Hand-over after the visit to the batch-furnace customer

They need an atmospheric SCARA wafer transfer robot that carries five 300 mm wafers at once between a carrier and a process boat. Volume is 200 a year. Works cost should stay under $20,000, without the controller.

**Wafers**
- SEMI M1: 300 x 0.775 mm, 0.13 kg each. Carrier to SEMI E47.1 and boat both have slots at 10 mm pitch, with 250 mm clear between the side supports.
- Touch the rim only. Keep hold if air or power fails, and report for each wafer whether it is held.
- Find the filled slots before reaching in.
- 1,200 wafers an hour, placed within 0.2 mm each time.

**Movement**
- Reach from the turning axis to the wafers' centre: at least 620 mm.
- Vertical travel: at least 260 mm. Turning range: at least 300 degrees.
- Folded and loaded, the arm must turn within a radius of 350 mm.
- The boat's approach line misses the turning axis by 100 mm. At 620 mm along that line, 240 mm of straight withdrawal clears its posts.

**Installation**
- Deck space is 450 x 600 mm. The deck has two rows of holes 517 mm apart. Each row has M8 threads at 141 and 176 mm either side of centre, and 6 mm dowels at 127 mm either side. The deck may be 1 mm out of level.
- Height with the lift down: at most 950 mm, for the service door.
- Mass: at most 80 kg, for their hoist.

**Surroundings**
- Clean room, wiped with isopropanol. The robot must not breathe out at wafer level, even while it moves.
- The controller and its drives stand apart. Their cables end in circular plugs, shell 24 with 24 contacts and shell 28 with 37. Air is clean and dry, 0.4 to 0.5 MPa, in a 4 mm tube.

# The design

**Getting five forks between the wafers**

The 10 mm pitch rules the hand. I take a fork 2 mm thick with tip pads 1.4 mm high. That leaves 10 - 0.775 - 3.4 = 5.8 mm, or 2.9 mm clear above and below. At 214 mm wide, a fork has 18 mm each side in the 250 mm opening.

Droop eats that clearance, so stiffness picks the material. The free length is 476 - 208 = 268 mm, and the tines are 26 mm wide at the tip. If both were that narrow throughout, I = 52 x 2³/12 = 35 mm⁴. Half a wafer's weight, 0.63 N at the tips, would then bend aluminium by 1.7 mm and alumina by 0.3 mm. The fork's own weight adds 0.7 and 0.2 mm. The real tines widen toward the root, so all these figures are high, but alumina wins clearly. It takes no thread, so stainless nuts are bonded into countersinks for the pads' screws.

The wafer's rim rests on four PEEK pads. Vacuum cups would touch the back, which is forbidden. A gripper closed by air would let go when the air fails, so springs close mine and air opens it. Each pusher has its own spring: wire 0.4 mm, mean coil 4 mm, 29 coils, about 0.12 N/mm. On a wafer it is compressed 21.6 mm, which gives 2.6 N. Against 0.128 kg that is 20 m/s².

The cost aim decides the drive: one twin-rod cylinder pushes back a yoke that takes all five pushers with it, instead of five cylinders. At 0.4 MPa its 157 mm² give 63 N. The five springs at full opening need about 17 N. A flag on each rod darkens a slot sensor only near the position of a gripped wafer, so an empty fork and a crooked wafer both show up. A mapping sensor looks out of the hand's back. With that back turned to the carrier, the lift runs its beam past the slots.

**An arm that also reaches off-centre**

A hand tied to the links by belts needs one motor fewer, but always points through the turning axis and would miss the boat by 100 mm. So the wrist gets its own motor.

The links are equal. At the boat the wrist lies 268 mm out and 100 mm aside, which is 286 mm from the axis. With each link 25 degrees off the line, that asks for at least 286/(2 cos 25°) = 158 mm. Folded to 130 degrees, the arm's turning radius is 1.29 L + 70 mm, so L may not pass 217 mm. I choose 185 mm, which also leaves room for the drives.

Repeatability picks the gearing: 0.2 mm at 687 mm reach is one arcminute. Ordinary planetary boxes have several arcminutes of play, so all three joints use hollow 50:1 strain wave reducers. Cables and air pass up their middles in acetal tubes. The elbow motor hangs inside the column, 5 mm off its axis, where its mass hardly adds to the inertia.

**A column that sinks into the base**

A turn drive stacked on top of the lift would add its own height, about 130 mm from pulley to motor. With the same space under the arm that makes about 970 mm, which misses the door. I put the rails and ball screw behind the column instead, and let the column sink beside them. The carriage carries the turn drive, so a round column both turns and slides through a plain ring with a 1 mm gap. No sliding band is needed.

The stroke is 300 mm. A 10 mm lead at 3,000 rpm gives 500 mm/s. The 400 W servo's 1.27 N m gives about 700 N at 90% efficiency, against roughly 260 N of moving weight.

A column 155 mm across, sinking at 500 mm/s, displaces 34 m³/h. A fan draws air in at the gaps and blows it out low at the rear through a filter. I expect 60 m³/h, so the gap should still draw inward.

**Stopping the turn in the few degrees left**

From top speed I estimate 17 J at the turn stop, taken in 15 mm by a urethane pad 40 degrees long. Two such pads fixed in the pin's way would fill 80 degrees, and a 300 degree range leaves only 60. So the pin passes over the pads and meets a loose stainless dog, which it drives along an arc into the far pad. This allows 330 degrees. The elbow has the same arrangement. The wrist, with less energy, meets a simple bumper.

**Making 200 a year**

At this volume and cost I avoid moulds and casting patterns. The links are milled from aluminium billet, and the frame from plate. Most covers are laser-cut sheet, bent or rolled where needed. The column is sawn from an extrusion whose inner ribs take the end screws, so only its ends and outside need turning. Forks are pressed and fired alumina, then ground, with holes diamond-drilled after firing. Mass also speaks for aluminium: the mounting plate alone weighs 18 kg, and in steel it would weigh 52 kg and break the limit.

Motors, reducers, rails, screw, belts, cylinder, valve, sensors and connectors are bought. Lift, turn and elbow share a 60 mm servo flange and one motor plate design, again for cost.

**Order of assembly**

The lift is built on the upright lying on the bench. Carriage, turn drive and column follow, then cheeks, foot, mounting plate and lift motor. The links go on from shoulder to wrist. The fork stack is built separately and bolted into the hand. Cables are threaded, and the joints zeroed on 6 mm gauge pins, before the covers close, as these hide the pins' holes. Last, the robot is levelled on four screws.

**Check against the brief**

- Five wafers at 10 mm pitch: width met, 214 mm in 250 mm. Of the 2.9 mm clear each way, the fork's droop takes at most 0.5 mm; the tilt of the arm and its joints must still be worked out.
- Rim contact only: the pads' slopes meet just the rim, but hold it only 0.45 mm above the fork. The wafer's sag and warp must be worked out against that; particles to be tested.
- Hold without air or power: the springs need neither, but with power off and air on, the valve must rest with the cylinder's opening side vented. That isn't specified yet, and must be before release. The springs' hold in an emergency stop is to be tested. So is the lift's brake.
- Lift held if its belt breaks: missed. The brake sits in the motor, behind the belt, so a broken belt would drop the carriage on its buffers. The belt carries only about 25 N at rest, but a hand may be under the arm when it fails, so before release a power-off brake on the ball screw itself must replace the motor's, lose its power before anyone can reach under the arm, and be tested. It has to hold 260 N x 10 mm / 2π = 0.41 N m, and to stop a moving carriage. Its size, its wires and its room are still to be worked out: only 8 mm are free above the screw and 16 mm below it.
- Held-wafer report and slot finding: provided, to be tested.
- 1,200 wafers an hour: to be tested. That is 15 s a cycle. Four runs, two full turns and two full lifts take 6.8 s at top speed, before acceleration and settling.
- Placement within 0.2 mm: to be tested.
- Reach: met, 687 mm with each link still 25 degrees off the line.
- Vertical travel: met, 300 mm. Turning range: met, 330 degrees.
- Turning radius: met, 308 mm.
- Boat line: met, 268 mm of straight withdrawal from 620 mm. The wrist is then within a degree of its end; at the 240 mm asked it still has 17 degrees. With the elbow on the other side, the turn comes as close to its end if the boat stands straight ahead.
- Deck: met, 405 x 545 mm, on the given holes. The levellers give 2 mm either way.
- Height: met, 838 mm. Mass: met by estimate, 70 kg; to be weighed.
- No breathing out: to be tested, as the fan's flow is an estimate.
- Wiping with isopropanol: to be tested, above all on the two windows. It can craze acrylic, so both are polycarbonate, which bears it better.
- Plugs and air: met, shells 24 and 28 with 24 and 37 contacts, and a union for 4 mm tube.
- Cost: not costed; parts and labour must be priced against the $20,000 before release. The single grip cylinder, shared motor parts and stock material serve it.

Two more trade-offs are mine. At top speed the turn servo runs at 3,330 rpm and the elbow's at 4,800, above their rated 3,000, so less torque is left there; whether it is enough for the 15 s cycle must be worked out from the motors' curves. And the stops' energies and forces are sums, which a crash test must confirm.

Two changes named above are not yet in the model: it still has the lift's brake in the motor, with none on the ball screw, and it doesn't say how the grip valve rests.

design.py (build123d, millimetres) builds the pieces and their assembly, and ends with product, the parts list, where each made piece names the folder of its shop programs. Its other words: bodies: what moves as one, the first standing still; joins: how the copies of a body hold; joints: a tree, each at 0 in the pose drawn; couples: gears, screws, belts and cables; followers: pushed along until they touch; springs: their two ends; order: each copy with the way it comes from, and how far; show: about six seconds of the product at work; stands: false if it is held, hung or bolted down; mounted: what a wall, door or bench holds; in_place: wound, tied or threaded where it sits; carries: the load of its use; yearly: how many are made in a year; spec: the ratings, loads, sizes and flows of such a product; turn: leaves its place by turning; drives: what moves each axis; tools: tool points with their payload; unit: two parts of one bought reducer or screw; harnesses: wires and cables with their ends, holds and runs, cut to length. Part 1 of 8:

FILE: design.py
"""Five-fork SCARA wafer transfer robot: lift, turn, elbow, wrist and a sprung edge grip."""
import math
from dataclasses import dataclass, field

from build123d import *


# Each module has a frame on its joint's axis, x along the link or the forks. Heights count from the floor.
LINK = 185
SHOULDER_ANGLE, ELBOW_ANGLE, WRIST_ANGLE = 185, -94, -155
BASE = Location()
LOWER = Rot(0, 0, SHOULDER_ANGLE)
UPPER = LOWER * Pos(LINK, 0, 0) * Rot(0, 0, ELBOW_ANGLE)
HAND = UPPER * Pos(LINK, 0, 0) * Rot(0, 0, WRIST_ANGLE)
LIFT_STROKE, OVERRUN = 300, 2
SWING = 165  # each rotary joint, either side of its middle
SHOULDER_MIDDLE, ELBOW_MIDDLE, WRIST_MIDDLE = 270, -180, 0

# Mounting plate and foot
PLATE_W, PLATE_FRONT, PLATE_BACK, PLATE_T = 405, -252, 293, 30
PLATE_HOLE_EDGE, EDGE_CHAMFER = 14, 0.8
PLATE_HOLES = [(176, 9), (141, 9), (127, 6.02)]  # either side of the middle, diameter
TRANSIT_HOLE_X, TRANSIT_HOLE_D = -110, 14  # for the bolts that hold it on its pallet
FOOT_Z, FOOT_TOP = 32, 52
FOOT_W, FOOT_FRONT, FOOT_BACK, FOOT_BOW, FOOT_CORNER = 398, -232, 201, 660, 22
FOOT_DATUM, FOOT_PAD, FOOT_RELIEF = 98, (132, 122), 2  # length of the datum flats; the corner pads begin here
BELT_WELL, BELT_WELL_DEPTH = (44, 48), 10  # between centres, and wide: the lift belt passes on edge under the screw's pulley
LEVELLER_SQUARE, LEVELLER_D, LEVELLER_PITCH, LEVELLER_AF, LEVELLER_HEAD, LEVELLER_TOP = 365, 16, 1.5, 27, 12, 74
LEVELLER_NUT_AF, LEVELLER_NUT_T, LEVELLER_RELIEF, LEVELLER_POINT = 24, 8, (13.6, 3.15), 2

# Shell
SHELL_W, SHELL_FRONT, SHELL_BACK, SHELL_TOP = 350, -201, 152, 537
SHELL_BOW, SHELL_CORNER, SHELL_FLAT = 550, 40, 3
SHEET = 1.5
COVER_Z = FOOT_TOP + 1
SEAM_Y, SIDE_FRONT, REAR_FLANGE_Y, REAR_PLAY = 7, -7, 135, 1
COVER_SCREW_Y, REAR_SCREW_Y, COVER_SCREW_Z, CORNER_SCREW_ANGLE = 1, 142, (68, 216, 363, 466), 19
PRY_NOTCH_X, PRY_NOTCH = -18, (10, 2)
TOP_T, TOP_HOLE = 8, 168
TOP_RELIEF, NIPPLE_RELIEF_D = 5, 16  # room under the top plate for the lift's overrun
TOP_Z = SHELL_TOP - TOP_T
RING_GAP, RING_R, RING_T, RING_SCREW_R = 1, 103, 4, 96
HATCH_Y, HATCH_Z, HATCH_SIZE, HATCH_WINDOW, HATCH_T, HATCH_LAP = 58, 289, (98, 138), (60, 94), 4, 4
SIDE_PLUGS, SIDE_PLUG_HOLE, SIDE_PLUG_HEAD = [(-23, 489), (-99, 489)], 25, 30
TOP_PLUGS, TOP_PLUG_HEAD, TOP_PLUG_H = [(-148, -16), (148, 112)], 26.5, 6  # they shut the eye bolts' threads
WINDOW, WINDOW_LAP, WINDOW_T = 24, 3, 2
FRONT_WINDOW_HOLE = (WINDOW + 0.4, WINDOW + 0.4, 2.2)
TOP_WINDOW, FRONT_WINDOW_X, FRONT_WINDOW_Z = (98, -167), 101, 487

# Frame and lift
CHEEK_T, CHEEK_FRONT = 10, -8
FRAME_X = SHELL_W / 2 - 2 * SHEET
UPRIGHT_X, UPRIGHT_BACK, WEB_Y, EDGE_RIB, EDGE_RIB_Y = FRAME_X - CHEEK_T, 150, 142, 18, 126
EYE_D, EYE_PITCH, EYE_CLEAR, TOP_PLUG_L = 12, 1.75, 13.5, 18  # for two DIN 580 eye bolts, either side of the centre of mass
LIFTING_BLOCK, LIFTING_BLOCK_END, LIFTING_HOLES = (25, 76, 16), 12, (20, 38, 56)
RAIL_X, RAIL_SEAT_Y, RAIL_RIB, RAIL_L, RAIL_MID_Z, RAIL_PITCH, RAIL_HOLES = 115, 120, 24, 460, 296, 60, 8
RAIL_W, RAIL_H, RAIL_SINK, BLOCK_H, BLOCK_HOLES, BLOCK_Z = 15, 15, 5.3, 28, 26, (119, 187)
BLOCK_W, BLOCK_L, BLOCK_PORT_Z, DATUM_H = 34, 61.4, 22, 2
SUPPORT_SEAT_Y, SUPPORT_PAD, SUPPORT_AXIS, SUPPORT_EAR, SUPPORT_HOLES = 137, 64, 25, 35, 46
SCREW_Y = SUPPORT_SEAT_Y - SUPPORT_AXIS
SCREW_D, SCREW_LEAD, SCREW_Z, SCREW_L = 16, 10, 131, 379
JOURNAL_D, JOURNAL_L, JOURNAL_THREAD, SCREW_END_D, SCREW_END_L, SCREW_KEY_L = 12, 34, 10, 10, 29, 16
FREE_BEARING_D, FREE_BEARING_W, CIRCLIP_GROOVE, CIRCLIP_T = 26, 8, 9.6, 1
FREE_END_Z = SCREW_Z + SCREW_L + FREE_BEARING_W / 2
NUT_Z, NUT_D, NUT_L, NUT_FLANGE, NUT_PCD, NUT_ANGLES = 186, 28, 47, 10, 38, (0, 45, 135, 180, 225, 315)
NUT_FLANGE_D, NUT_SINK, NUT_PORT_ANGLE, NIPPLE_THREAD, NIPPLE_AF, NIPPLE_REACH = 48, 4.5, 202.5, 4, 6, 12
NUT_HOUSING_W, NUT_HOUSING_H, NUT_HOUSING_BACK, NUT_HOUSING_HOLES, NUT_WING = 64, 35, 135, (50, 22), 76
NUT_BORE = NUT_D + 0.5  # the nut finds the screw's line in it before its flange is drawn tight
LIFT_BELT_Z, LIFT_MOTOR_X = 68, -128
# Two buffers of 630 N/mm stop 500 mm/s (6.5 J) and the drive's peak force in 5.6 mm; nothing else meets within 8 mm of either end
BUFFER_D, BUFFER_H, BUFFER_STUD, BUFFER_STUD_L, BUFFER_LOW_X, BUFFER_HIGH_X = 20, 20, 6, 10, 22, 44
BUFFER_Y, LEDGE_Z = NUT_HOUSING_BACK - BUFFER_D / 2, NUT_Z + LIFT_STROKE + OVERRUN + BUFFER_H
LIMIT_X, LIMIT_SIZE, LIMIT_HEAD = 68, (12, 27, 6), 7.5  # a sensor's head is centred so far above its middle
LIMIT_PAST = 3.5  # from an end of the stroke to that centre: the sensor switches between the end and the buffers
FAN_X, FAN_Z, FAN_SIZE, FAN_T, FAN_HOLES, FAN_BORE = 67, 90, 60, 25, 50, 57
# The fan draws about 60 m3/h through the filter, at 1.1 m/s and 60 Pa; the sinking column displaces 34 at most
FILTER_Z, FILTER_BOX, FILTER_BOX_T, FILTER_WINDOW, FILTER_HOLES = 127, 146, 30, 124, 136
FILTER_SIZE, FILTER_T, FILTER_SEAT, FILTER_COVER_T = 132, 10, 9, 2
GRILLE_SLOTS, GRILLE_PITCH, GRILLE_W, GRILLE_WEB = 15, 8, 5.5, 4
PANEL_X, PANEL_Z, PANEL_SIZE, PANEL_WINDOW, PANEL_CORNER, PANEL_T = -68, 136, (72, 160), (58, 136), 6, 3
POWER_SOCKET, SIGNAL_SOCKET = (94, 44.5, 34.9, 38, 24), (148, 50.8, 39.7, 44, 37)  # height, flange, holes apart, barrel, contacts
SOCKET_BACK, SOCKET_PINS = 14, {24: ((12, 8), (24, 16)), 37: ((0, 1), (10, 6), (20, 12), (30, 18))}  # rings of contacts: circle, count
UNION_X, EARTH_X, UNION_Z, UNION_D, UNION_BACK, LUG_T = -82, -54, 190, 12, 23, 0.8
JUNCTION_SIZE, JUNCTION_HOLES, STANDOFF_L, BOARD_T, BOARD_HOLE = (84, 90), (76, 80), 12, 1.6, 3.2
CELL_Y, CELL_HOLDER_HOLES = 22, (23.2, 6)
STATUS_SIZE, STATUS_Y, STATUS_Z = (40, 54), -166, 498

# Carriage
BACK_W, BACK_T, BACK_Z, BACK_TOP, BACK_ARCH, BACK_SHOULDER = 284, 12, 88, 215, 180, 30
BACK_Y = RAIL_SEAT_Y - BLOCK_H - BACK_T
DECK_W, DECK_NOSE_W, DECK_FRONT, DECK_Z, DECK_TOP = 184, 108, -181, 123, 138
RIB_T, RIB_L = 12, 130

# The cable chain hangs between its bracket and the carriage
CHAIN_X, CHAIN_R, CHAIN_OUTSIDE, CHAIN_INSIDE, CHAIN_LINK, CHAIN_HOLES = 129, 48, (36, 23), (25, 18), 30, 14
CHAIN_BEND_Z, CHAIN_STRAIGHT_LINKS, CHAIN_BEND_LINKS, CHAIN_GAP = 128, 7, 5, 1
CHAIN_FLOOR = (CHAIN_OUTSIDE[1] - CHAIN_INSIDE[1]) / 2
CHAIN_FIXED_Z, CHAIN_MOVING_Z = [CHAIN_BEND_Z + CHAIN_LINK * (links - 0.5) for links in (CHAIN_STRAIGHT_LINKS, 1)]
CHAIN_TIES_Z = [z + 22 for z in (CHAIN_FIXED_Z, CHAIN_MOVING_Z)]
CHAIN_RUN = round(math.pi * CHAIN_R + sum(CHAIN_TIES_Z) - 2 * CHAIN_BEND_Z)
CHAIN_Y = BACK_Y - CHAIN_GAP - CHAIN_OUTSIDE[1] / 2 - CHAIN_R
CHAIN_FIXED_Y = CHAIN_Y - CHAIN_R - CHAIN_OUTSIDE[1] / 2
BRACKET_T, BRACKET_R, BRACKET_H, BRACKET_Z = 3, 4.5, 200, 255
BRACKET_REACH, BRACKET_LEG = 64, 20 - CHAIN_FIXED_Y

# Column and links
COLUMN_D, COLUMN_WALL, COLUMN_PCD, COLUMN_FLANGE_T = 155, 4, 134, 14
COLUMN_RIBS, COLUMN_RIB_ANGLE, COLUMN_RIB_W, COLUMN_RIB_TIP, COLUMN_RIB_R = 6, 30, 11, 60, 2
COLUMN_SEAT, COLUMN_SPIGOT, FLANGE_WELL_R = 122, 3, 45
LOWER_Z, LOWER_TOP, ELBOW_BOSS_TOP = 596, 672, 678
UPPER_Z, UPPER_TOP, CAP_TOP, ARM_R = 679, 742, 751, 70
LINK_WALL, LINK_FLOOR, LINK_DECK, LINK_EDGE, LID_T, LID_RIM, LID_PLAY = 5, 6, 8, 1.5, 2.5, 2, 0.2
LID_SCREW_EDGE, BOSS_R, POCKET_R = 7, 7.5, 8.5
ELBOW_BOSS_R, LID_END_R = 68, 71  # about the elbow
LID_POCKET_X, LOWER_COVER_X, LOWER_POCKET_X, UPPER_COVER_X, UPPER_POCKET_X = 103, 80, 85, 48, 52
LOWER_ENDS, UPPER_ENDS = (COLUMN_D / 2, ARM_R), (ARM_R, ARM_R)
ELBOW_WELL_R, WRIST_WELL_R, VENT_R, VENT_D, ELBOW_VENTS, WRIST_VENTS = 65, 67, 55, 9, (0, 90), (90, 270)
GASKET_T, GASKET_W, GASKET_SEAT, SKIRT_GASKET_W = 1.5, 2.3, 1, 6  # foam, squeezed by a third
LINK_PLUG_X, LINK_PLUG_Z, LINK_PLUG_HOLE, LINK_PLUG_HEAD, LINK_PLUG_PANEL = 176, 630, 16, 20, 4
CABLE_BAY_X, CABLE_BAY_W = -55, 44  # the elbow motor's outlets and the cables pass here
HOME_MARK_Z, HOME_MARK_H, HOME_MARK_R, HOME_MARK_DEPTH = 681, 4, 15, 1  # the links' two marks meet when the arm is folded
TURN_STOP_R, TURN_STOP_ANGLE, ELBOW_STOP_R, ELBOW_STOP_ANGLE, WRIST_STOP_R = 67, 180, 56, 225, 54
STOP_PIN_D, STOP_PIN_L, WRIST_PIN_L, STOP_PIN_IN, ELBOW_PIN_IN, STOP_BOSS_R = 10, 22, 32, 14, 16, 10
# Two degrees past either end of the turn and the elbow, the pin drives a dog along an arc into a pad of urethane, 95 Shore A. From top speed,
# stretched and loaded, the pads take 17 and 22 J in 15 and 19 mm with 2.3 kN, which presses the pins' seats with 95 MPa at most
STOP_PAD_W, STOP_PAD_H, STOP_PAD_CORNER, STOP_CORNER = 14, 12, 2, 3.5
DOG_W, DOG_FINGER_ANGLE, DOG_SEAT_ANGLE, DOG_SEAT_R, DOG_HEADROOM = 16, 10, 14, 6, 1
FENCE_R, FENCE_SCREW_R, FENCE_SCREW_ANGLES = (75.5, 91.5), 83.5, (-51, -17, 17, 51)
BUMPER_D, BUMPER_H, BUMPER_SEAT, BUMPER_SCREW = 16, 15, 8, 6  # the wrist's stop
# At the middle of each joint's swing a gauge pin passes two reamed holes on the stop's circle, and the encoder is zeroed
HOME_PIN_D, TURN_HOME_ANGLE, ARM_HOME_ANGLE = 6, -75, 150
DRUM_SKIRT_Z, DRUM_TOP = 744, 771
DRUM_Z, DRUM_BORE_R = 756, 44  # its seat on the reducer
DRUM_SKIRT_R, DRUM_LIP, LABYRINTH_GAP = 64, 6, 0.5
BELT_GUARD_X, BELT_GUARD_W, BELT_GUARD_H, BELT_GUARD_T, BELT_GUARD_POST = (-20, 54), 66, 30, 2, (46, 24)  # over the elbow motor's pulley
PLUG_TIE_X, PLUG_TIE_Y = {"elbow power": -9, "elbow encoder": 9}, 22  # that motor's plug pairs are tied on the guard at both ends
GUIDE_D, GUIDE_T, GUIDE_H, GUIDE_NECK, GUIDE_BEND, GUIDE_POST, GUIDE_POST_Y = 100, 4.5, 17.5, 17, 12, 35, 44  # under the wrist
WRIST_BUNDLE = 7  # over the shrink sleeves that end its braid

# Motors
SERVO_SQUARE, SERVO_PCD, SERVO_SPIGOT, SERVO_FLANGE, SERVO_SHAFT = 60, 70, 50, 7.5, 14
LIFT_MOTOR_L, TURN_MOTOR_L, ELBOW_MOTOR_L = 136, 100, 80
MOTOR_PLATE, MOTOR_PLATE_T, MOTOR_SLOTS, BELT_TAKE_UP = (64, 100), 6, (24, 82), 4
SERVO_TO_BELT, SERVO_SOCKET, ENCODER_SOCKET_X, ENCODER_SOCKET_Z = 22, (13, 9, 11), -12, 24
TENSION_BLOCK, TENSION_HOLES, TENSION_GAP, TENSION_SCREW_L, LIFT_TENSION_Y = (8, 26, 8), 16, 7, 20, -12
TENSION_X = MOTOR_PLATE[0] / 2 + TENSION_GAP + TENSION_BLOCK[0] / 2
FLAT_D, FLAT_L, FLAT_SPIGOT, FLAT_PCD, FLAT_SHAFT = 60, 37, 20, 32, 8
FLAT_SOCKET_ANGLE, FLAT_SOCKET, FLAT_SOCKET_Z = -142, (7, 28, 9), -12
FLAT_PLATE, FLAT_PLATE_X, FLAT_PLATE_T, FLAT_SLOTS, FLAT_SLOTS_X, MOTOR_BLOCK = (46, 84), -4, 3, (12, 72), -11, (20, 10, 21)

# Hand
HAND_W, HAND_REAR, HAND_BOW, HAND_CORNER, HAND_FRONT, HAND_TOP, HAND_WALL = 156, -70, 135, 8, 103, 838, 3
HAND_LID_T, HAND_LIP, HAND_LIP_W, HAND_LID_PLAY = 2, 8, 8, 0.3
CLAMP_ANGLE, CLAMP_Z = 26, 805  # the screw in the hand's back
CLAMP_W, CLAMP_T, CLAMP_RISE, CLAMP_GAP = 10, 1, 10, 0.1  # the cable clamp that it holds
HAND_PLATE_Z, HAND_PLATE_T = DRUM_TOP + HAND_WALL, 7
STACK_Z = HAND_PLATE_Z + HAND_PLATE_T
FRAME_REAR, FRAME_FRONT, FRAME_Z, FRAME_POST, VISOR_FRONT, VISOR_EDGE, FRAME_EDGE = 107, 119, 768, 8, 134, 6, 2
FORKS, FORK_PITCH, FORK_T, CAP_T = 5, 10, 2, 6.5  # SEMI E47.1 carrier: shelves at 10
WAFER_D, WAFER_T, WAFER_X, WAFER_SEAT, WAFER_PLAY = 300, 0.775, 352, 0.45, 0.25  # SEMI M1 wafer
STACK_REAR, NECK_Y, ROOT_X, ROOT_Y, ROOT_END, ROOT_ARC = 96, 66, 157, 80, 208, 160
FORK_TIP, TINE_OUT, TINE_IN, NOTCH_X = 476, 107, 81, 296
FORK_EDGE = [(ROOT_END, ROOT_Y), (214, 96), (242, 96), (256, TINE_OUT), (FORK_TIP, TINE_OUT), (FORK_TIP, TINE_IN), (406, 76), (NOTCH_X, 44)]
FORK_SLOT, FORK_SLOT_W = (180, 252), 14
TIP_PAD_L, TIP_PAD_RAMP, TIP_PAD_HOLES = 12, (10, 0.1), [(468.5, 102.5), (472, 96)]
# The tips are 3.4 thick over their pads. The walls are upright, so that the open grip frees a wafer; shut, it holds one down at 2 g
TIP_PAD_WALL, TIP_PAD_LEAD_IN = 0.8, 0.15
TIP_PAD_H = WAFER_SEAT + TIP_PAD_WALL + TIP_PAD_LEAD_IN
# The forks reach so far past the wafers to take them, which may lie 1.75 to a side; gripped, they lie so far forward
OVERTRAVEL, GRIP_SHIFT = 2, 0.3
ROOT_PAD_Y, ROOT_PAD_SKIRT, ROOT_PAD_POST, ROOT_PAD_TOP, ROOT_PAD_WALL, ROOT_PAD_H = 90, 12, 6.5, 4.5, 3, 6.4
ROOT_PAD_PLAY, PAD_SCREW_SINK = 3.2, 0.1
ROOT_PAD_X = WAFER_X - math.sqrt((WAFER_D / 2 + ROOT_PAD_PLAY + ROOT_PAD_POST) ** 2 - ROOT_PAD_Y ** 2)
PAD_HOLES = [*TIP_PAD_HOLES, (ROOT_PAD_X, ROOT_PAD_Y)]
PAD_NUT_HOLE, PAD_NUT_HEAD, PAD_NUT_GLUE, PAD_NUT_RECESS = 3.5, 5, 0.05, 0.1
FORK_Z = [STACK_Z + k * FORK_PITCH for k in range(FORKS)]
STACK_TOP = FORK_Z[-1] + FORK_T + CAP_T
# With the lid off, the stack's screws and these loose dowels come out upward, and any one fork forward once its pusher's tip is off
DOWELS, DOWEL_D, DOWEL_L, DOWEL_IN = [(102, -45), (102, 45)], 4, 60, 5
DOWEL_SLOT = (0.6, 4.05)  # between centres, and wide: the second dowel lies in slots that point at the first
HAND_DOWEL_PCD, HAND_DOWEL_ANGLE, HAND_DOWEL_L = 116, 20, 16
MAPPER_X, MAPPER_SIZE, MAPPER_NOSE, MAPPER_NOSE_L, MAPPER_HOLES = -64, (26, 50, 20), (36, 12), 4.5, (19, 19)
SPACER_WINDOWS = [(124, 29, 28, 40), (169, 36, 32, 44)]

# Grip
GRIP_STROKE, GRIP_OVERRUN = 10, 3
ROD_D, ROD_RISE, ROD_TAIL, ROD_THREAD, TIP_D, TIP_L, TIP_THREAD = 3, 2.5, 24, 6, 6, 11, 7
ROD_GUIDE, CHANNEL_H = ROD_D + 0.1, ROD_RISE + ROD_D / 2 + 1
TIP_X = WAFER_X + GRIP_SHIFT - WAFER_D / 2 + GRIP_OVERRUN - TIP_L
ROD_Z = [z + FORK_T + ROD_RISE for z in FORK_Z]
BLOCK_REAR, BLOCK_WALL, BLOCK_SIDE, BLOCK_SPINE, PUSHER_BLOCK_H = 44, 6, 6, (-12, -4.5), 50
PUSHER_BLOCK_L = STACK_REAR - BLOCK_REAR - 0.1  # its front wall shuts the rods' channels
CLIP_X, CLIP_T, CLIP_GROOVE, CLIP_GROOVE_W, YOKE_T = 82, 0.6, 2.3, 0.7, 4
SPRING_OD, SPRING_WIRE, SPRING_FREE, SPRING_COILS = 4.4, 0.4, 48, 29
# A flag on each rod darkens its slot sensor only within 1 of where a gripped wafer stops the pusher: open, empty or on a wafer that lies askew, the beam is free
FLAG_D, FLAG_T, FLAG_W, FLAG_REACH, FLAG_SLOT = 7, 2, 1.6, 10, (13, 2)
FLAG_X = CLIP_X - CLIP_T - FLAG_T
BEAM_X, FLAG_SLOT_X = FLAG_X + FLAG_T / 2 - GRIP_OVERRUN, FLAG_X + (FLAG_T - GRIP_STROKE) / 2
SLOT_SENSOR, SLOT_SENSOR_GAP, SENSOR_RECESS = (4, 5.5, 4), (3, 2.8), (18, 4.5)
SPRING_L = FLAG_X - BLOCK_REAR - BLOCK_WALL
CYLINDER_Y, CYLINDER_SIZE, CYLINDER_PLATE, CYLINDER_RODS = 31, (54, 42, 15), 8, 20
CYLINDER_X, CYLINDER_GAP = 41, 2  # its rods look to the rear, and push the yoke back to let go
YOKE_X = CYLINDER_X - CYLINDER_GAP - CYLINDER_PLATE - YOKE_T
VALVE_AT, VALVE_SIZE, VALVE_HOLES = (58, -44), (60, 10, 19), (-4, 27)
VALVE_PORTS, CYLINDER_PORTS = [(2.5, 0, 180), (11.5, 0, 240), (20, 0, 240)], [(-16, -15, -30), (-36, -15, -30)]  # place, and where the elbow looks
VALVE_EXHAUST_X = 11.5
HOSE_D, ELBOW_D, ELBOW_RISE, ELBOW_REACH, ELBOW_THREAD, THROTTLE_H = 3, 6.5, 8, 14, 3, 22
SENSOR_BOARD_X, SENSOR_BOARD_H, HAND_CABLE_HOLE, BOND_AT = (24, 92), 52, 24, (21, -45)

# Cable ties' saddles, some on posts
SADDLE, SADDLE_FLOOR, SADDLE_SCREW_L, POST_AF, SHORT_POST, LONG_POST = (10, 16, 7), 1.5, 6, 6, 30, 45
SADDLE_THREAD = SADDLE_SCREW_L - SADDLE_FLOOR

PIN_FIT = 0.02  # a dowel's hole is reamed so much under for a press, or over for a slip
REAM_STOCK, REAM_RUN_OUT = 0.2, 0.6  # the drill before a reamer is so much smaller, and goes so much deeper
LEAD_IN, SPIGOT_PLAY, SHAFT_FLAT = 0.5, 0.04, 0.5
HEX_CORNERS, HEX_CHAMFER = 1.16, 0.09  # of a hexagon's flats
SIDES = (-1, 1)
UP, DOWN = (Align.CENTER, Align.CENTER, Align.MIN), (Align.CENTER, Align.CENTER, Align.MAX)
PITCH = {1.6: 0.35, 2: 0.4, 2.5: 0.45, 3: 0.5, 4: 0.7, 5: 0.8, 6: 1, 8: 1.25}
CLEAR = {1.6: 1.8, 2: 2.4, 2.5: 2.9, 3: 3.4, 4: 4.5, 5: 5.5, 6: 6.6, 8: 9}
CAP_HEAD = {2.5: 4.5, 3: 5.5, 4: 7, 5: 8.5, 6: 10, 8: 13}
CAP_KEY = {2.5: 2, 3: 2.5, 4: 3, 5: 4, 6: 5, 8: 6}
LOW_KEY = {1.6: 0.9, 3: 2, 4: 2.5, 5: 3}
SUNK_HEAD = {1.6: 3.2, 3: 6.72, 4: 8.96}
WASHER = {3: (7, 3.2, 0.5), 5: (10, 5.3, 1)}  # ISO 7089: outside, bore, thickness
NUT = {3: (5.5, 2.4), 4: (7, 3.2)}  # ISO 4032: across flats, thickness
KEYWAY = {10: (3, 1.8, 1.4), 14: (5, 3, 2.3)}  # DIN 6885: width, and depth in shaft and hub
CAP, BUTTON, SUNK = "ISO4762", "ISO7380", "ISO10642"
TOP, BOTTOM, FRONT, REAR, LEFT, RIGHT = (0, 0, 1), (0, 0, -1), (0, -1, 0), (0, 1, 0), (-1, 0, 0), (1, 0, 0)
FLIP, HALF_TURN, KEY_TO_X = Rot(180, 0, 0), Rot(0, 0, 180), Rot(0, 0, -90)


def polar(r, angle, x=0, y=0):
    return x + r * math.cos(math.radians(angle)), y + r * math.sin(math.radians(angle))


def ring(pcd, count, start=0):
    return [polar(pcd / 2, start + 360 * k / count) for k in range(count)]


def corners(w, h, x=0, y=0):
    return [(x + i * w / 2, y + j * h / 2) for i in SIDES for j in SIDES]


def both_sides(points):
    return [(x, s * y) for x, y in points for s in SIDES]


def facing(way, points):
    """Places whose z axis, out of the hole, points that way."""
    return [Plane(origin=p, z_dir=way).location for p in points]


def level(points, z, way=TOP, on=BASE):
    return [on * p for p in facing(way, [(x, y, z) for x, y in points])]


def upright_face(points, y, way):
    return facing(way, [(x, y, z) for x, z in points])


def flanks(points, x, sides=SIDES):
    return [p for s in sides for p in facing((s, 0, 0), [(s * x, y, z) for y, z in points])]


@dataclass
class Belt:
    """A round-tooth belt: the driven pulley at the origin, the motor's along x."""
    pitch: int
    width: int
    teeth: int
    driven: int
    driver: int

    def __post_init__(self):
        # back over the pitch line, land under it, groove depth and width, pulley flange, face and hub
        self.back, self.land, self.depth, self.groove, self.flange, self.face, self.hub = {
            3: (0.8, 0.38, 1.28, 1.9, 1.2, 10.3, 7.5), 5: (1.17, 0.57, 2.16, 3.25, 1.5, 17, 8)}[self.pitch]
        self.r1, self.r2 = self.radius(self.driven), self.radius(self.driver)
        self.lean = 0
        for _ in range(8):
            self.run = (self.pitch * self.teeth - self.r1 * (math.pi + 2 * self.lean) - self.r2 * (math.pi - 2 * self.lean)) / 2
            self.lean = math.atan2(self.r1 - self.r2, self.run)
        self.centres = math.hypot(self.run, self.r1 - self.r2)
        # each pulley stands with its grooves on the belt's teeth
        self.driven_phase = math.degrees(math.pi / 2 - self.lean + self.pitch / 2 / self.r1) % (360 / self.driven)
        self.driver_phase = math.degrees(math.pi / 2 - self.lean + (self.run - self.pitch / 2) / self.r2) % (360 / self.driver)
        self.to_hub_end = Pos(0, 0, -self.hub - self.flange - self.face / 2)

    def radius(self, teeth):
        return teeth * self.pitch / (2 * math.pi)

    def point(self, s, h):
        """The point s along the loop and h outside the pitch line."""
        a, wrap = self.lean, self.r2 * (math.pi - 2 * self.lean)
        if s < self.run:
            return (self.r1 + h) * math.sin(a) + s * math.cos(a), (self.r1 + h) * math.cos(a) - s * math.sin(a)
        if s < self.run + wrap:
            return polar(self.r2 + h, math.degrees(math.pi / 2 - a - (s - self.run) / self.r2), self.centres)
        s -= self.run + wrap
        if s < self.run:
            return self.centres + (self.r2 + h) * math.sin(a) - s * math.cos(a), -(self.r2 + h) * math.cos(a) - s * math.sin(a)
        return polar(self.r1 + h, math.degrees(a - math.pi / 2 - (s - self.run) / self.r1))


@dataclass
class Reducer:
    """A hollow strain wave unit: its flange seats on z = 0, the output looks up, the input down."""
    size: int
    torque: int
    flange_d: float
    flange_t: float
    flange_pcd: float
    flange_screw: int
    body_d: float
    depth: float
    output_z: float
    input_z: float
    bore: float
    shaft_d: float
    output_d: float
    output_pcd: float
    output_count: int
    output_screw: int
    input_d: float
    input_pcd: float
    ratio: int = 50

    @property
    def output_holes(self):
        return ring(self.output_pcd, self.output_count, 180 / self.output_count)


@dataclass
class Stop:
    """A rotary stop on a circle of radius r: from its middle, half the dog, a pad and a lug take so many degrees each. room: from its floor to the arm above."""
    r: float
    dog: float
    pad: float
    lug: float
    room: float

    def pads(self, place):
        return [place * Rot(0, 0, s * (self.dog + self.pad / 2)) for s in SIDES]


# Drives
TURN_REDUCER = Reducer(25, 39, 115, 9, 102, 4, 90, 27.5, 21, -33.5, 29, 35, 76, 57, 12, 4, 42, 35.5)
ELBOW_REDUCER = Reducer(20, 25, 95, 8, 84, 3, 74, 25.5, 19, -31.5, 21, 26, 62, 46, 8, 4, 34, 27.5)
WRIST_REDUCER = Reducer(17, 16, 84, 7, 74, 3, 64, 28.5, 20, -35.5, 19, 24, 54, 40, 12, 3, 32, 25.5)
TURN_STOP, ELBOW_STOP = Stop(TURN_STOP_R, 12, 40, 8, TURN_REDUCER.output_z), Stop(ELBOW_STOP_R, 14, 56, 10, ELBOW_REDUCER.output_z)
LIFT_BELT, TURN_BELT = Belt(5, 15, 85, 20, 20), Belt(5, 15, 85, 40, 20)
ELBOW_BELT, WRIST_BELT = Belt(3, 9, 159, 48, 30), Belt(3, 9, 137, 48, 24)
PULLEY_SPIGOT, PULLEY_WEB = 4.5, 4  # an input pulley reaches so far over the reducer's shaft
SERVO_HUB, SMALL_HUB, SET_SCREW_L, HUB_RECESS = 26, 18, 5, (22, 1.5)
HUB_FLOOR = 7  # under the M4 output screws
LOWER_BOND_AT, LINK_BOND_AT = (-22, 61), (2, -50)  # the lower and the upper link's earth points
TUBE_PRESS, TUBE_BEAD = 0.04, 0.3  # a cable tube's seat and the bead under it, over its bore's radius
GUARD_D, GUARD_T, GUARD_GROOVE, GUARD_LIP = 42, 1.5, 0.15, 1  # a disc that snaps on the elbow tube's end, under the pulley
PILOT_STEP, PILOT_H, SHAFT_ROOM = 2.5, 0.8, 2  # an arm's pilot enters the output's recess, round the input shaft's end
COLUMN_FLANGE_Z = DECK_TOP + TURN_REDUCER.output_z
COLUMN_Z = COLUMN_FLANGE_Z + COLUMN_FLANGE_T
ELBOW_SEAT, WRIST_SEAT = UPPER_Z - ELBOW_REDUCER.output_z, DRUM_Z - WRIST_REDUCER.output_z
TURN_BELT_Z, ELBOW_BELT_Z, WRIST_BELT_Z = [seat + reducer.input_z + PULLEY_SPIGOT - belt.face / 2 for seat, reducer, belt in (
    (DECK_TOP, TURN_REDUCER, TURN_BELT), (ELBOW_SEAT, ELBOW_REDUCER, ELBOW_BELT), (WRIST_SEAT, WRIST_REDUCER, WRIST_BELT))]
LIFT_BELT_ANGLE = -math.degrees(math.acos(LIFT_MOTOR_X / LIFT_BELT.centres))
LIFT_MOTOR_Y = polar(LIFT_BELT.centres, LIFT_BELT_ANGLE, 0, SCREW_Y)[1]
ELBOW_MOTOR_X, WRIST_MOTOR_X = LINK - ELBOW_BELT.centres, LINK - WRIST_BELT.centres
WRIST_MOTOR_Z = UPPER_Z + HUB_FLOOR + MOTOR_BLOCK[2] + FLAT_PLATE_T
BOW_ANGLE = math.degrees(math.asin((SHELL_W / 2 - SHELL_CORNER) / math.hypot(SHELL_BOW - SHELL_CORNER, SHELL_FLAT))
                         - math.atan2(SHELL_FLAT, SHELL_BOW - SHELL_CORNER))
CORNER_CENTRE = polar(SHELL_FLAT, BOW_ANGLE, *polar(SHELL_BOW - SHELL_CORNER, BOW_ANGLE - 90, 0, SHELL_FRONT + SHELL_BOW))
LINK_TAPER = math.degrees(math.asin((COLUMN_D / 2 - ARM_R) / LINK))

# Where each piece's origin lies in its module's frame
AT_FOOT, AT_FRAME, AT_COVER, AT_TOP = Pos(0, 0, FOOT_Z), Pos(0, 0, FOOT_TOP), Pos(0, 0, COVER_Z), Pos(0, 0, TOP_Z)
AT_RING = Pos(0, 0, TOP_Z - RING_T)
AT_CHEEK = {s: Pos(s * (FRAME_X - CHEEK_T / 2), 0, FOOT_TOP) for s in SIDES}
AT_LIFTING_BLOCKS = [Pos(*plug, TOP_Z) * turn for plug, turn in zip(TOP_PLUGS, (BASE, HALF_TURN))]
AT_SIDE = {s: Pos(s * (FRAME_X + SHEET / 2), 0, COVER_Z) for s in SIDES}
AT_HATCH_PANEL = Plane((-FRAME_X, HATCH_Y, HATCH_Z), FRONT, (-1, 0, 0)).location
AT_HATCH_FRAME = AT_HATCH_PANEL * Pos(0, 0, SHEET)
AT_JUNCTION = AT_HATCH_PANEL * Pos(0, 0, -CHEEK_T - STANDOFF_L - BOARD_T)
AT_FRONT_WINDOW = (Pos(0, SHELL_FRONT + SHELL_BOW, FRONT_WINDOW_Z) * Rot(0, 0, math.degrees(math.asin(FRONT_WINDOW_X / SHELL_BOW)))
                   * Pos(0, SHEET - SHELL_BOW, 0) * Rot(90, 0, 0))
AT_STATUS = Pos(TOP_WINDOW[0], STATUS_Y, STATUS_Z) * Rot(90, 0, 0)
AT_STATUS_BLOCK = Pos(TOP_WINDOW[0], STATUS_Y, TOP_Z)
AT_PANEL = Plane((PANEL_X, UPRIGHT_BACK, PANEL_Z), (-1, 0, 0), REAR).location
AT_POWER, AT_SIGNAL, AT_UNION = [Plane((x, UPRIGHT_BACK + PANEL_T, z), (-1, 0, 0), REAR).location for x, z in (
    (PANEL_X, POWER_SOCKET[0]), (PANEL_X, SIGNAL_SOCKET[0]), (UNION_X, UNION_Z))]
AT_FAN = Pos(FAN_X, WEB_Y, FAN_Z) * Rot(90, 0, 0)
AT_FILTER = Plane((FAN_X, UPRIGHT_BACK, FILTER_Z), LEFT, REAR).location
AT_FILTER_COVER = AT_FILTER * Pos(0, 0, FILTER_BOX_T)
AT_RAILS = [Plane((s * RAIL_X, RAIL_SEAT_Y, RAIL_MID_Z), TOP, FRONT).location for s in SIDES]
AT_BLOCKS = [rail * Pos(z - RAIL_MID_Z, 0, 0) * turn for rail in AT_RAILS for z, turn in zip(BLOCK_Z, (HALF_TURN, BASE))]  # their grease ports look apart
AT_SCREW, AT_FREE_END, AT_NUT = [Pos(0, SCREW_Y, z) for z in (SCREW_Z, FREE_END_Z, NUT_Z)]
AT_BLOCK_PORT = Plane((BLOCK_L / 2, 0, BLOCK_PORT_Z), z_dir=RIGHT).location
AT_BLOCK_NIPPLES = [block * AT_BLOCK_PORT for block in AT_BLOCKS]
AT_NUT_PORT = Rot(0, 0, NUT_PORT_ANGLE) * Plane((NUT_FLANGE_D / 2, 0, NUT_FLANGE / 2), TOP, RIGHT).location
LIFT_ENDS = (NUT_Z - NUT_HOUSING_H, NUT_Z + LIFT_STROKE)  # of the nut housing's travel
AT_BUFFERS = [p for x, z, way in zip((BUFFER_LOW_X, BUFFER_HIGH_X), (NUT_Z - NUT_HOUSING_H, NUT_Z), (BOTTOM, TOP))
              for p in level([(s * x, BUFFER_Y) for s in SIDES], z, way)]
AT_LIMITS = [Plane((LIMIT_X, WEB_Y, z + s * LIMIT_PAST - LIMIT_HEAD), LEFT, FRONT).location for s, z in zip(SIDES, LIFT_ENDS)]
AT_BACK, AT_DECK = Pos(0, BACK_Y, BACK_Z), Pos(0, 0, DECK_Z)
AT_RIBS = [Pos(s * (DECK_W - RIB_T) / 2, BACK_Y, DECK_TOP) for s in SIDES]
AT_VENT = Plane((70, 62, DECK_Z), FRONT, BOTTOM).location  # the grip's exhaust blows through the deck into the base, and leaves by the filter
AT_CHAIN = Pos(CHAIN_X, CHAIN_Y, CHAIN_BEND_Z)
AT_CHAIN_BRACKET = Pos(UPRIGHT_X, CHAIN_FIXED_Y, BRACKET_Z)
AT_LIFT_BELT = Pos(0, SCREW_Y, LIFT_BELT_Z) * Rot(0, 0, LIFT_BELT_ANGLE)
AT_TURN_BELT = Pos(0, 0, TURN_BELT_Z) * Rot(0, 0, -90)
AT_ELBOW_BELT, AT_WRIST_BELT = [Pos(LINK, 0, z) * HALF_TURN for z in (ELBOW_BELT_Z, WRIST_BELT_Z)]
AT_LIFT_MOTOR = Pos(LIFT_MOTOR_X, LIFT_MOTOR_Y, LIFT_BELT_Z + SERVO_TO_BELT) * FLIP
AT_STAND = Pos(LIFT_MOTOR_X, LIFT_MOTOR_Y, FOOT_TOP)
STAND_H = LIFT_BELT_Z + SERVO_TO_BELT - MOTOR_PLATE_T - FOOT_TOP
AT_TURN_MOTOR = Pos(0, -TURN_BELT.centres, DECK_Z) * Rot(0, 0, 90) * FLIP
AT_ELBOW_MOTOR = Pos(ELBOW_MOTOR_X, 0, LOWER_Z + LINK_FLOOR)
AT_ELBOW_MOTOR_CASE = AT_ELBOW_MOTOR * Rot(0, 0, 90)  # its outlets stand in the cable bay, so that it lifts out with its plate
AT_WRIST_MOTOR = Pos(WRIST_MOTOR_X, 0, WRIST_MOTOR_Z) * FLIP
AT_MOTOR_BLOCKS = [Pos(WRIST_MOTOR_X + FLAT_SLOTS_X, s * FLAT_SLOTS[1] / 2, UPPER_Z + HUB_FLOOR) for s in SIDES]
AT_LIFT_TENSION = AT_STAND * Pos(TENSION_X, LIFT_TENSION_Y, STAND_H)
AT_TURN_TENSION, AT_ELBOW_TENSION = [motor * Pos(TENSION_X, 0, 0) for motor in (AT_TURN_MOTOR, AT_ELBOW_MOTOR)]
TENSIONERS = [AT_LIFT_TENSION, AT_TURN_TENSION, LOWER * AT_ELBOW_TENSION]
AT_TENSION_SCREW = Plane((MOTOR_PLATE[0] / 2 + TENSION_SCREW_L - TENSION_X, 0, TENSION_BLOCK[2] / 2), z_dir=RIGHT).location
AT_TURN, AT_ELBOW, AT_WRIST = Pos(0, 0, DECK_TOP), Pos(LINK, 0, ELBOW_SEAT), Pos(LINK, 0, WRIST_SEAT)
AT_COLUMN_FLANGE, AT_COLUMN, AT_LOWER, AT_UPPER, AT_DRUM = [Pos(0, 0, z) for z in (COLUMN_FLANGE_Z, COLUMN_Z, LOWER_Z, UPPER_Z, DRUM_Z)]
AT_LINK_LID, AT_CAP = Pos(0, 0, LOWER_TOP - LID_T), Pos(0, 0, CAP_TOP - LID_T)
UNDER_LID, OVER_COVER = Pos(0, 0, -GASKET_SEAT), Pos(0, 0, LID_T + GASKET_SEAT - GASKET_T)
AT_LINK_PLUG = Rot(0, 0, -LINK_TAPER) * Pos(LINK_PLUG_X, COLUMN_D / 2, LINK_PLUG_Z) * Rot(-90, 0, 0) * Pos(0, 0, -1.2)
AT_TURN_PIN = Pos(*polar(TURN_STOP_R, TURN_STOP_ANGLE), COLUMN_FLANGE_Z + STOP_PIN_IN) * FLIP
AT_ELBOW_PIN = Pos(*polar(ELBOW_STOP_R, ELBOW_STOP_ANGLE), UPPER_Z + ELBOW_PIN_IN) * FLIP
AT_WRIST_PIN = Pos(WRIST_STOP_R, 0, DRUM_Z + STOP_PIN_IN) * FLIP
AT_TURN_STOP = AT_TURN * Rot(0, 0, SHOULDER_MIDDLE + TURN_STOP_ANGLE - 180)
AT_ELBOW_STOP = AT_ELBOW * Rot(0, 0, ELBOW_MIDDLE + ELBOW_STOP_ANGLE - 180)
AT_BELT_GUARD, AT_GUIDE = Pos(0, 0, LOWER_Z + LINK_FLOOR + LONG_POST), AT_WRIST * Pos(0, 0, -LINK_DECK - GUIDE_POST - GUIDE_T)
AT_GUARD_POSTS = level(both_sides([BELT_GUARD_POST]), LOWER_Z + LINK_FLOOR)
AT_GUIDE_POSTS = level(both_sides([(LINK, GUIDE_POST_Y)]), WRIST_SEAT - LINK_DECK, BOTTOM)
AT_WRIST_BUMPER = AT_WRIST * Pos(-WRIST_STOP_R, 0, 0)
AT_HOUSING, AT_HAND_PLATE, AT_HAND_LID = Pos(0, 0, DRUM_TOP), Pos(0, 0, HAND_PLATE_Z), Pos(0, 0, HAND_TOP - HAND_LID_T)
AT_HAND_FRAME = Pos(FRAME_REAR, 0, FRAME_Z)
AT_CLAMP = Pos(HAND_REAR + HAND_BOW, 0, CLAMP_Z) * Rot(0, 0, CLAMP_ANGLE) * Plane((HAND_WALL + CLAMP_GAP - HAND_BOW, 0, 0), REAR, RIGHT).location
AT_FORKS, ON_FORKS = [Pos(0, 0, z) for z in FORK_Z], [Pos(0, 0, z + FORK_T) for z in FORK_Z]
AT_TIP_PAD = {s: Pos(FORK_TIP, s * TINE_OUT, 0) for s in SIDES}
AT_PUSHER_BLOCK, AT_YOKE = Pos(BLOCK_REAR, 0, STACK_Z), Pos(YOKE_X, 0, STACK_Z)
AT_CYLINDER = Pos(CYLINDER_X, CYLINDER_Y, STACK_Z + CYLINDER_SIZE[2] / 2) * HALF_TURN
AT_VALVE, AT_MAPPER = Pos(*VALVE_AT, STACK_Z), Pos(MAPPER_X, 0, STACK_Z)
MAPPER_FACE = Plane((0, 0, MAPPER_SIZE[2] / 2), REAR, LEFT)
AT_SENSOR_BOARD = Plane((sum(SENSOR_BOARD_X) / 2, BLOCK_SPINE[0], STACK_Z + 0.5 + SENSOR_BOARD_H / 2), RIGHT, FRONT).location
AT_SLOT_SENSORS = [Plane((BEAM_X, BLOCK_SPINE[0], z), RIGHT, REAR).location for z in ROD_Z]
AT_VALVE_PORTS, AT_CYLINDER_PORTS = [[Pos(x, y, top) * Rot(0, 0, angle) for x, y, angle in ports] for ports, top in (
    (VALVE_PORTS, VALVE_SIZE[2]), (CYLINDER_PORTS, CYLINDER_SIZE[2] / 2))]
AT_VALVE_PORTS += [Plane((VALVE_EXHAUST_X, -VALVE_SIZE[1] / 2, VALVE_SIZE[2] / 2), LEFT, FRONT).location]
AT_FLAT_SOCKETS = Rot(0, 0, FLAT_SOCKET_ANGLE) * Pos(FLAT_D / 2 + FLAT_SOCKET[0], 0, FLAT_SOCKET_Z)


def in_phase(place, belt_place, phase):
    """A rotor's place: on the axis of the unit at place, turned to meet the belt's teeth."""
    return Plane(place.position, (belt_place * Rot(0, 0, phase)).x_axis.direction, place.z_axis.direction).location


def on_belt(rotor, belt_place, belt):
    """A small pulley's place on that rotor, level with the belt."""
    return Pos(0, 0, belt_place.position.Z - rotor.position.Z) * rotor * belt.to_hub_end


AT_LIFT_ROTOR, AT_TURN_ROTOR, AT_ELBOW_ROTOR, AT_WRIST_ROTOR = [in_phase(motor, place, belt.driver_phase) for motor, place, belt in (
    (AT_LIFT_MOTOR, AT_LIFT_BELT, LIFT_BELT), (AT_TURN_MOTOR, AT_TURN_BELT, TURN_BELT),
    (AT_ELBOW_MOTOR, AT_ELBOW_BELT, ELBOW_BELT), (AT_WRIST_MOTOR, AT_WRIST_BELT, WRIST_BELT))]
AT_SCREW_END, AT_TURN_INPUT, AT_ELBOW_INPUT, AT_WRIST_INPUT = [in_phase(unit, place, belt.driven_phase) for unit, place, belt in (
    (AT_SCREW * FLIP, AT_LIFT_BELT, LIFT_BELT), (AT_TURN, AT_TURN_BELT, TURN_BELT),
    (AT_ELBOW, AT_ELBOW_BELT, ELBOW_BELT), (AT_WRIST, AT_WRIST_BELT, WRIST_BELT))]
AT_SCREW_PULLEY, AT_LIFT_PULLEY = on_belt(AT_SCREW_END, AT_LIFT_BELT, LIFT_BELT), on_belt(AT_LIFT_ROTOR, AT_LIFT_BELT, LIFT_BELT)
AT_SCREW_KEY = AT_SCREW_PULLEY * Plane((SCREW_END_D / 2 - KEYWAY[SCREW_END_D][1], 0, SCREW_END_L / 2), TOP, RIGHT).location
AT_TURN_PULLEY = on_belt(AT_TURN_ROTOR, AT_TURN_BELT, TURN_BELT)
AT_ELBOW_PULLEY = on_belt(AT_ELBOW_ROTOR, AT_ELBOW_BELT, ELBOW_BELT)
AT_WRIST_PULLEY = on_belt(AT_WRIST_ROTOR * Rot(0, 180, 0), AT_WRIST_BELT, WRIST_BELT)  # its hub looks away from the motor


# ---------------------------------------------------------------- Fastenings
# The screws of all that moves, the set and jack screws and the pusher tips go in with a low-outgassing thread locker
SCREW_SETS = []


@dataclass
class Screws:
    """The screws of one joint. Each place lies under a head, in the module's frame; grip is what they clamp, sunk how deep they sit.
    Washers, if they are named, lift the heads off those places."""
    name: str
    standard: str
    d: float
    length: float
    grip: float
    places: list
    body: str = "base"
    frame: Location = field(default_factory=Location)
    sunk: float = 0
    washer: str = ""

    def __post_init__(self):
        self.names, self.washer_names = [[f"{name}-{k + 1}" for k in range(len(self.places)) if name] for name in (self.name, self.washer)]
        if self.washer:
            self.places, self.grip = [place * Pos(0, 0, WASHER[self.d][2]) for place in self.places], self.grip + WASHER[self.d][2]
        SCREW_SETS.append(self)

    def seen_from(self, origin):
        return seen_from(origin, self.places)

    def copies(self):
        screw = make_screw(self.standard, self.d, self.length)
        return [self.frame * place * screw for place in self.places]

    def washers(self):
        washer = make_sleeve(*WASHER[self.d])
        return [self.frame * place * FLIP * washer for place in self.places]


def clear_holes(origin, *sets):
    """Clearance holes, with their counterbores or countersinks, in the piece that is being built."""
    for s in sets:
        with Locations(*s.seen_from(origin)):
            Cylinder(CLEAR[s.d] / 2, s.grip, align=DOWN, mode=Mode.SUBTRACT)
            if s.standard == SUNK:
                mouth = SUNK_HEAD[s.d] / 2 + s.sunk
                with Locations((0, 0, s.sunk)):
                    Cone(s.d / 2, mouth, mouth - s.d / 2, align=DOWN, mode=Mode.SUBTRACT)
            elif s.sunk:
                Cylinder((CAP_HEAD[s.d] + 1) / 2, s.sunk, align=UP, mode=Mode.SUBTRACT)


def threaded_holes(places, d, engaged, through):
    """Threads at their major diameter: through so much metal, or two pitches past the tip and drilled two more."""
    depth = engaged + 2 * PITCH[d]
    with Locations(*places):
        Cylinder(d / 2, through or depth, align=DOWN, mode=Mode.SUBTRACT)
        if not through:
            Cylinder((d - PITCH[d]) / 2, depth + 2 * PITCH[d], align=DOWN, mode=Mode.SUBTRACT)


def tapped_holes(origin, *sets, through=0):
    for s in sets:
        threaded_holes([place * Pos(0, 0, -s.grip) for place in s.seen_from(origin)], s.d, s.length - s.grip, through)

def saddle_holes(origin, holder, through=0, blind=()):
    for tie in (tie for tie in TIES if tie.holder == holder):
        threaded_holes(seen_from(origin, [tie.seat]), 3, SADDLE_THREAD, 0 if tie.name in blind else through)


def reamed_holes(places, d, depth, through=False):
    """Pin holes down the places' z axes, in the piece that is being built."""
    with Locations(*places):
        Cylinder(d / 2, depth, align=DOWN, mode=Mode.SUBTRACT)
        if not through:
            Cylinder((round(d) - REAM_STOCK) / 2, depth + REAM_RUN_OUT, align=DOWN, mode=Mode.SUBTRACT)


def lead_in(place, d):
    """A chamfer at the mouth of a bore, in the piece that is being built."""
    with Locations(place):
        Cone(d / 2, d / 2 + LEAD_IN, LEAD_IN, align=DOWN, mode=Mode.SUBTRACT)


def seen_from(origin, places):
    return [origin.inverse() * place for place in places]


ON_CARRIAGE, ON_LOWER = dict(body="carriage"), dict(body="lower arm", frame=LOWER)
ON_UPPER, ON_HAND = dict(body="upper arm", frame=UPPER), dict(body="hand", frame=HAND)
CHEEK_MID, RIB_MID, EDGE_RIB_MID = FRAME_X - CHEEK_T / 2, (DECK_W - RIB_T) / 2, UPRIGHT_X - EDGE_RIB / 2
LEVELLERS = corners(LEVELLER_SQUARE, LEVELLER_SQUARE)
COLUMN_HOLES = ring(COLUMN_PCD, COLUMN_RIBS, COLUMN_RIB_ANGLE)
FRAME_DOWEL_D, FRAME_DOWEL_L = 6, 20  # pressed half way into the upright, the deck and the nut housing
UPRIGHT_DOWELS = [(s * 14, (SUPPORT_SEAT_Y + UPRIGHT_BACK) / 2) for s in SIDES]
DECK_DOWELS = [(s * 36, (DECK_Z + DECK_TOP) / 2) for s in SIDES]
NUT_DOWELS = [(s * NUT_HOUSING_HOLES[0] / 2, NUT_Z - NUT_HOUSING_H / 2) for s in SIDES]
HAND_DOWELS = ring(HAND_DOWEL_PCD, 2, HAND_DOWEL_ANGLE)

HOLD_DOWN_SCREWS = Screws("Hold-down screw", CAP, 8, 30, 13, level([(s * 152, y) for s in SIDES for y in (-191, 182)], FOOT_TOP - 9), sunk=9)
UPRIGHT_SCREWS = Screws("Upright screw", CAP, 8, 25, 9, level([(s * x, y) for s in SIDES for x, y in ((RAIL_X, 135), (EDGE_RIB_MID, 138))], FOOT_TOP - 9, BOTTOM), sunk=11)
CHEEK_FOOT_SCREWS = Screws("Cheek foot screw", CAP, 5, 20, 9, level([(s * CHEEK_MID, y) for s in SIDES for y in (14, 90)], FOOT_TOP - 9, BOTTOM), sunk=11)
CHEEK_SCREWS = Screws("Cheek screw", CAP, 5, 16, 4.5, flanks([(138, z) for z in (100, 235, 390, 505)], FRAME_X - 5.5), sunk=5.5)
LIFTING_SCREWS = Screws("Lifting block screw", CAP, 5, 16, 4.5, [
    p for s, (_, y) in zip(SIDES, TOP_PLUGS) for p in flanks([(y - s * off, TOP_Z - LIFTING_BLOCK[2] / 2) for off in LIFTING_HOLES], FRAME_X - 5.5, [s])], sunk=5.5)
TOP_SCREWS = Screws("Top screw", SUNK, 4, 16, TOP_T, level([(s * x, y) for s in SIDES for x, y in ((RAIL_X, 140), (CHEEK_MID, 105))], SHELL_TOP))
RING_SCREWS = Screws("Gap ring screw", SUNK, 3, 12, TOP_T, level([polar(RING_SCREW_R, half + a) for half in (0, 180) for a in (5, 90, 175)], SHELL_TOP))
FRONT_COVER_SCREWS = Screws("Front cover screw", BUTTON, 4, 10, 2 * SHEET, flanks([(COVER_SCREW_Y, z) for z in COVER_SCREW_Z], SHELL_W / 2))
REAR_COVER_SCREWS = Screws("Rear cover screw", BUTTON, 4, 10, 2 * SHEET, flanks([(REAR_SCREW_Y, z) for z in COVER_SCREW_Z], SHELL_W / 2))
CORNER_SCREWS = Screws("Corner screw", BUTTON, 3, 8, SHEET + 0.1, [
    Pos(s * CORNER_CENTRE[0], CORNER_CENTRE[1], TOP_Z + TOP_T / 2) * Rot(0, 0, s * CORNER_SCREW_ANGLE) * Pos(0, -SHELL_CORNER, 0) * Rot(90, 0, 0) for s in SIDES])
HATCH_SCREWS = Screws("Hatch screw", SUNK, 3, 12, HATCH_T + SHEET, level(corners(HATCH_SIZE[0] - 20, HATCH_SIZE[1] - 20), HATCH_T, on=AT_HATCH_FRAME))
RAIL_SCREWS = Screws("Rail screw", CAP, 4, 20, RAIL_H - RAIL_SINK, [
    rail * Pos((k - (RAIL_HOLES - 1) / 2) * RAIL_PITCH, 0, RAIL_H - RAIL_SINK) for rail in AT_RAILS for k in range(RAIL_HOLES)])
FIXED_SUPPORT_SCREWS = Screws("Fixed support screw", CAP, 6, 45, SUPPORT_EAR, upright_face(corners(SUPPORT_HOLES, 13, 0, SCREW_Z - 14.5), SUPPORT_SEAT_Y - SUPPORT_EAR, FRONT))
FREE_SUPPORT_SCREWS = Screws("Free support screw", CAP, 6, 45, SUPPORT_EAR, upright_face(
    [(s * SUPPORT_HOLES / 2, FREE_END_Z) for s in SIDES], SUPPORT_SEAT_Y - SUPPORT_EAR, FRONT))
LIMIT_SCREWS = Screws("Limit sensor screw", SUNK, 3, 12, LIMIT_SIZE[2], [p * Pos(0, y, LIMIT_SIZE[2]) for p in AT_LIMITS for y in (1, 9)])
FAN_SCREWS = Screws("Fan screw", CAP, 4, 30, FAN_T, level(corners(FAN_HOLES, FAN_HOLES), FAN_T, on=AT_FAN))
FILTER_SCREWS = Screws("Filter cover screw", CAP, 3, 40, FILTER_BOX_T + FILTER_COVER_T, level(corners(FILTER_HOLES, FILTER_HOLES), FILTER_COVER_T, on=AT_FILTER_COVER))
PANEL_SCREWS = Screws("Connector plate screw", BUTTON, 4, 10, PANEL_T, level(corners(PANEL_WINDOW[0] - 6, PANEL_SIZE[1] - 12), PANEL_T, on=AT_PANEL))
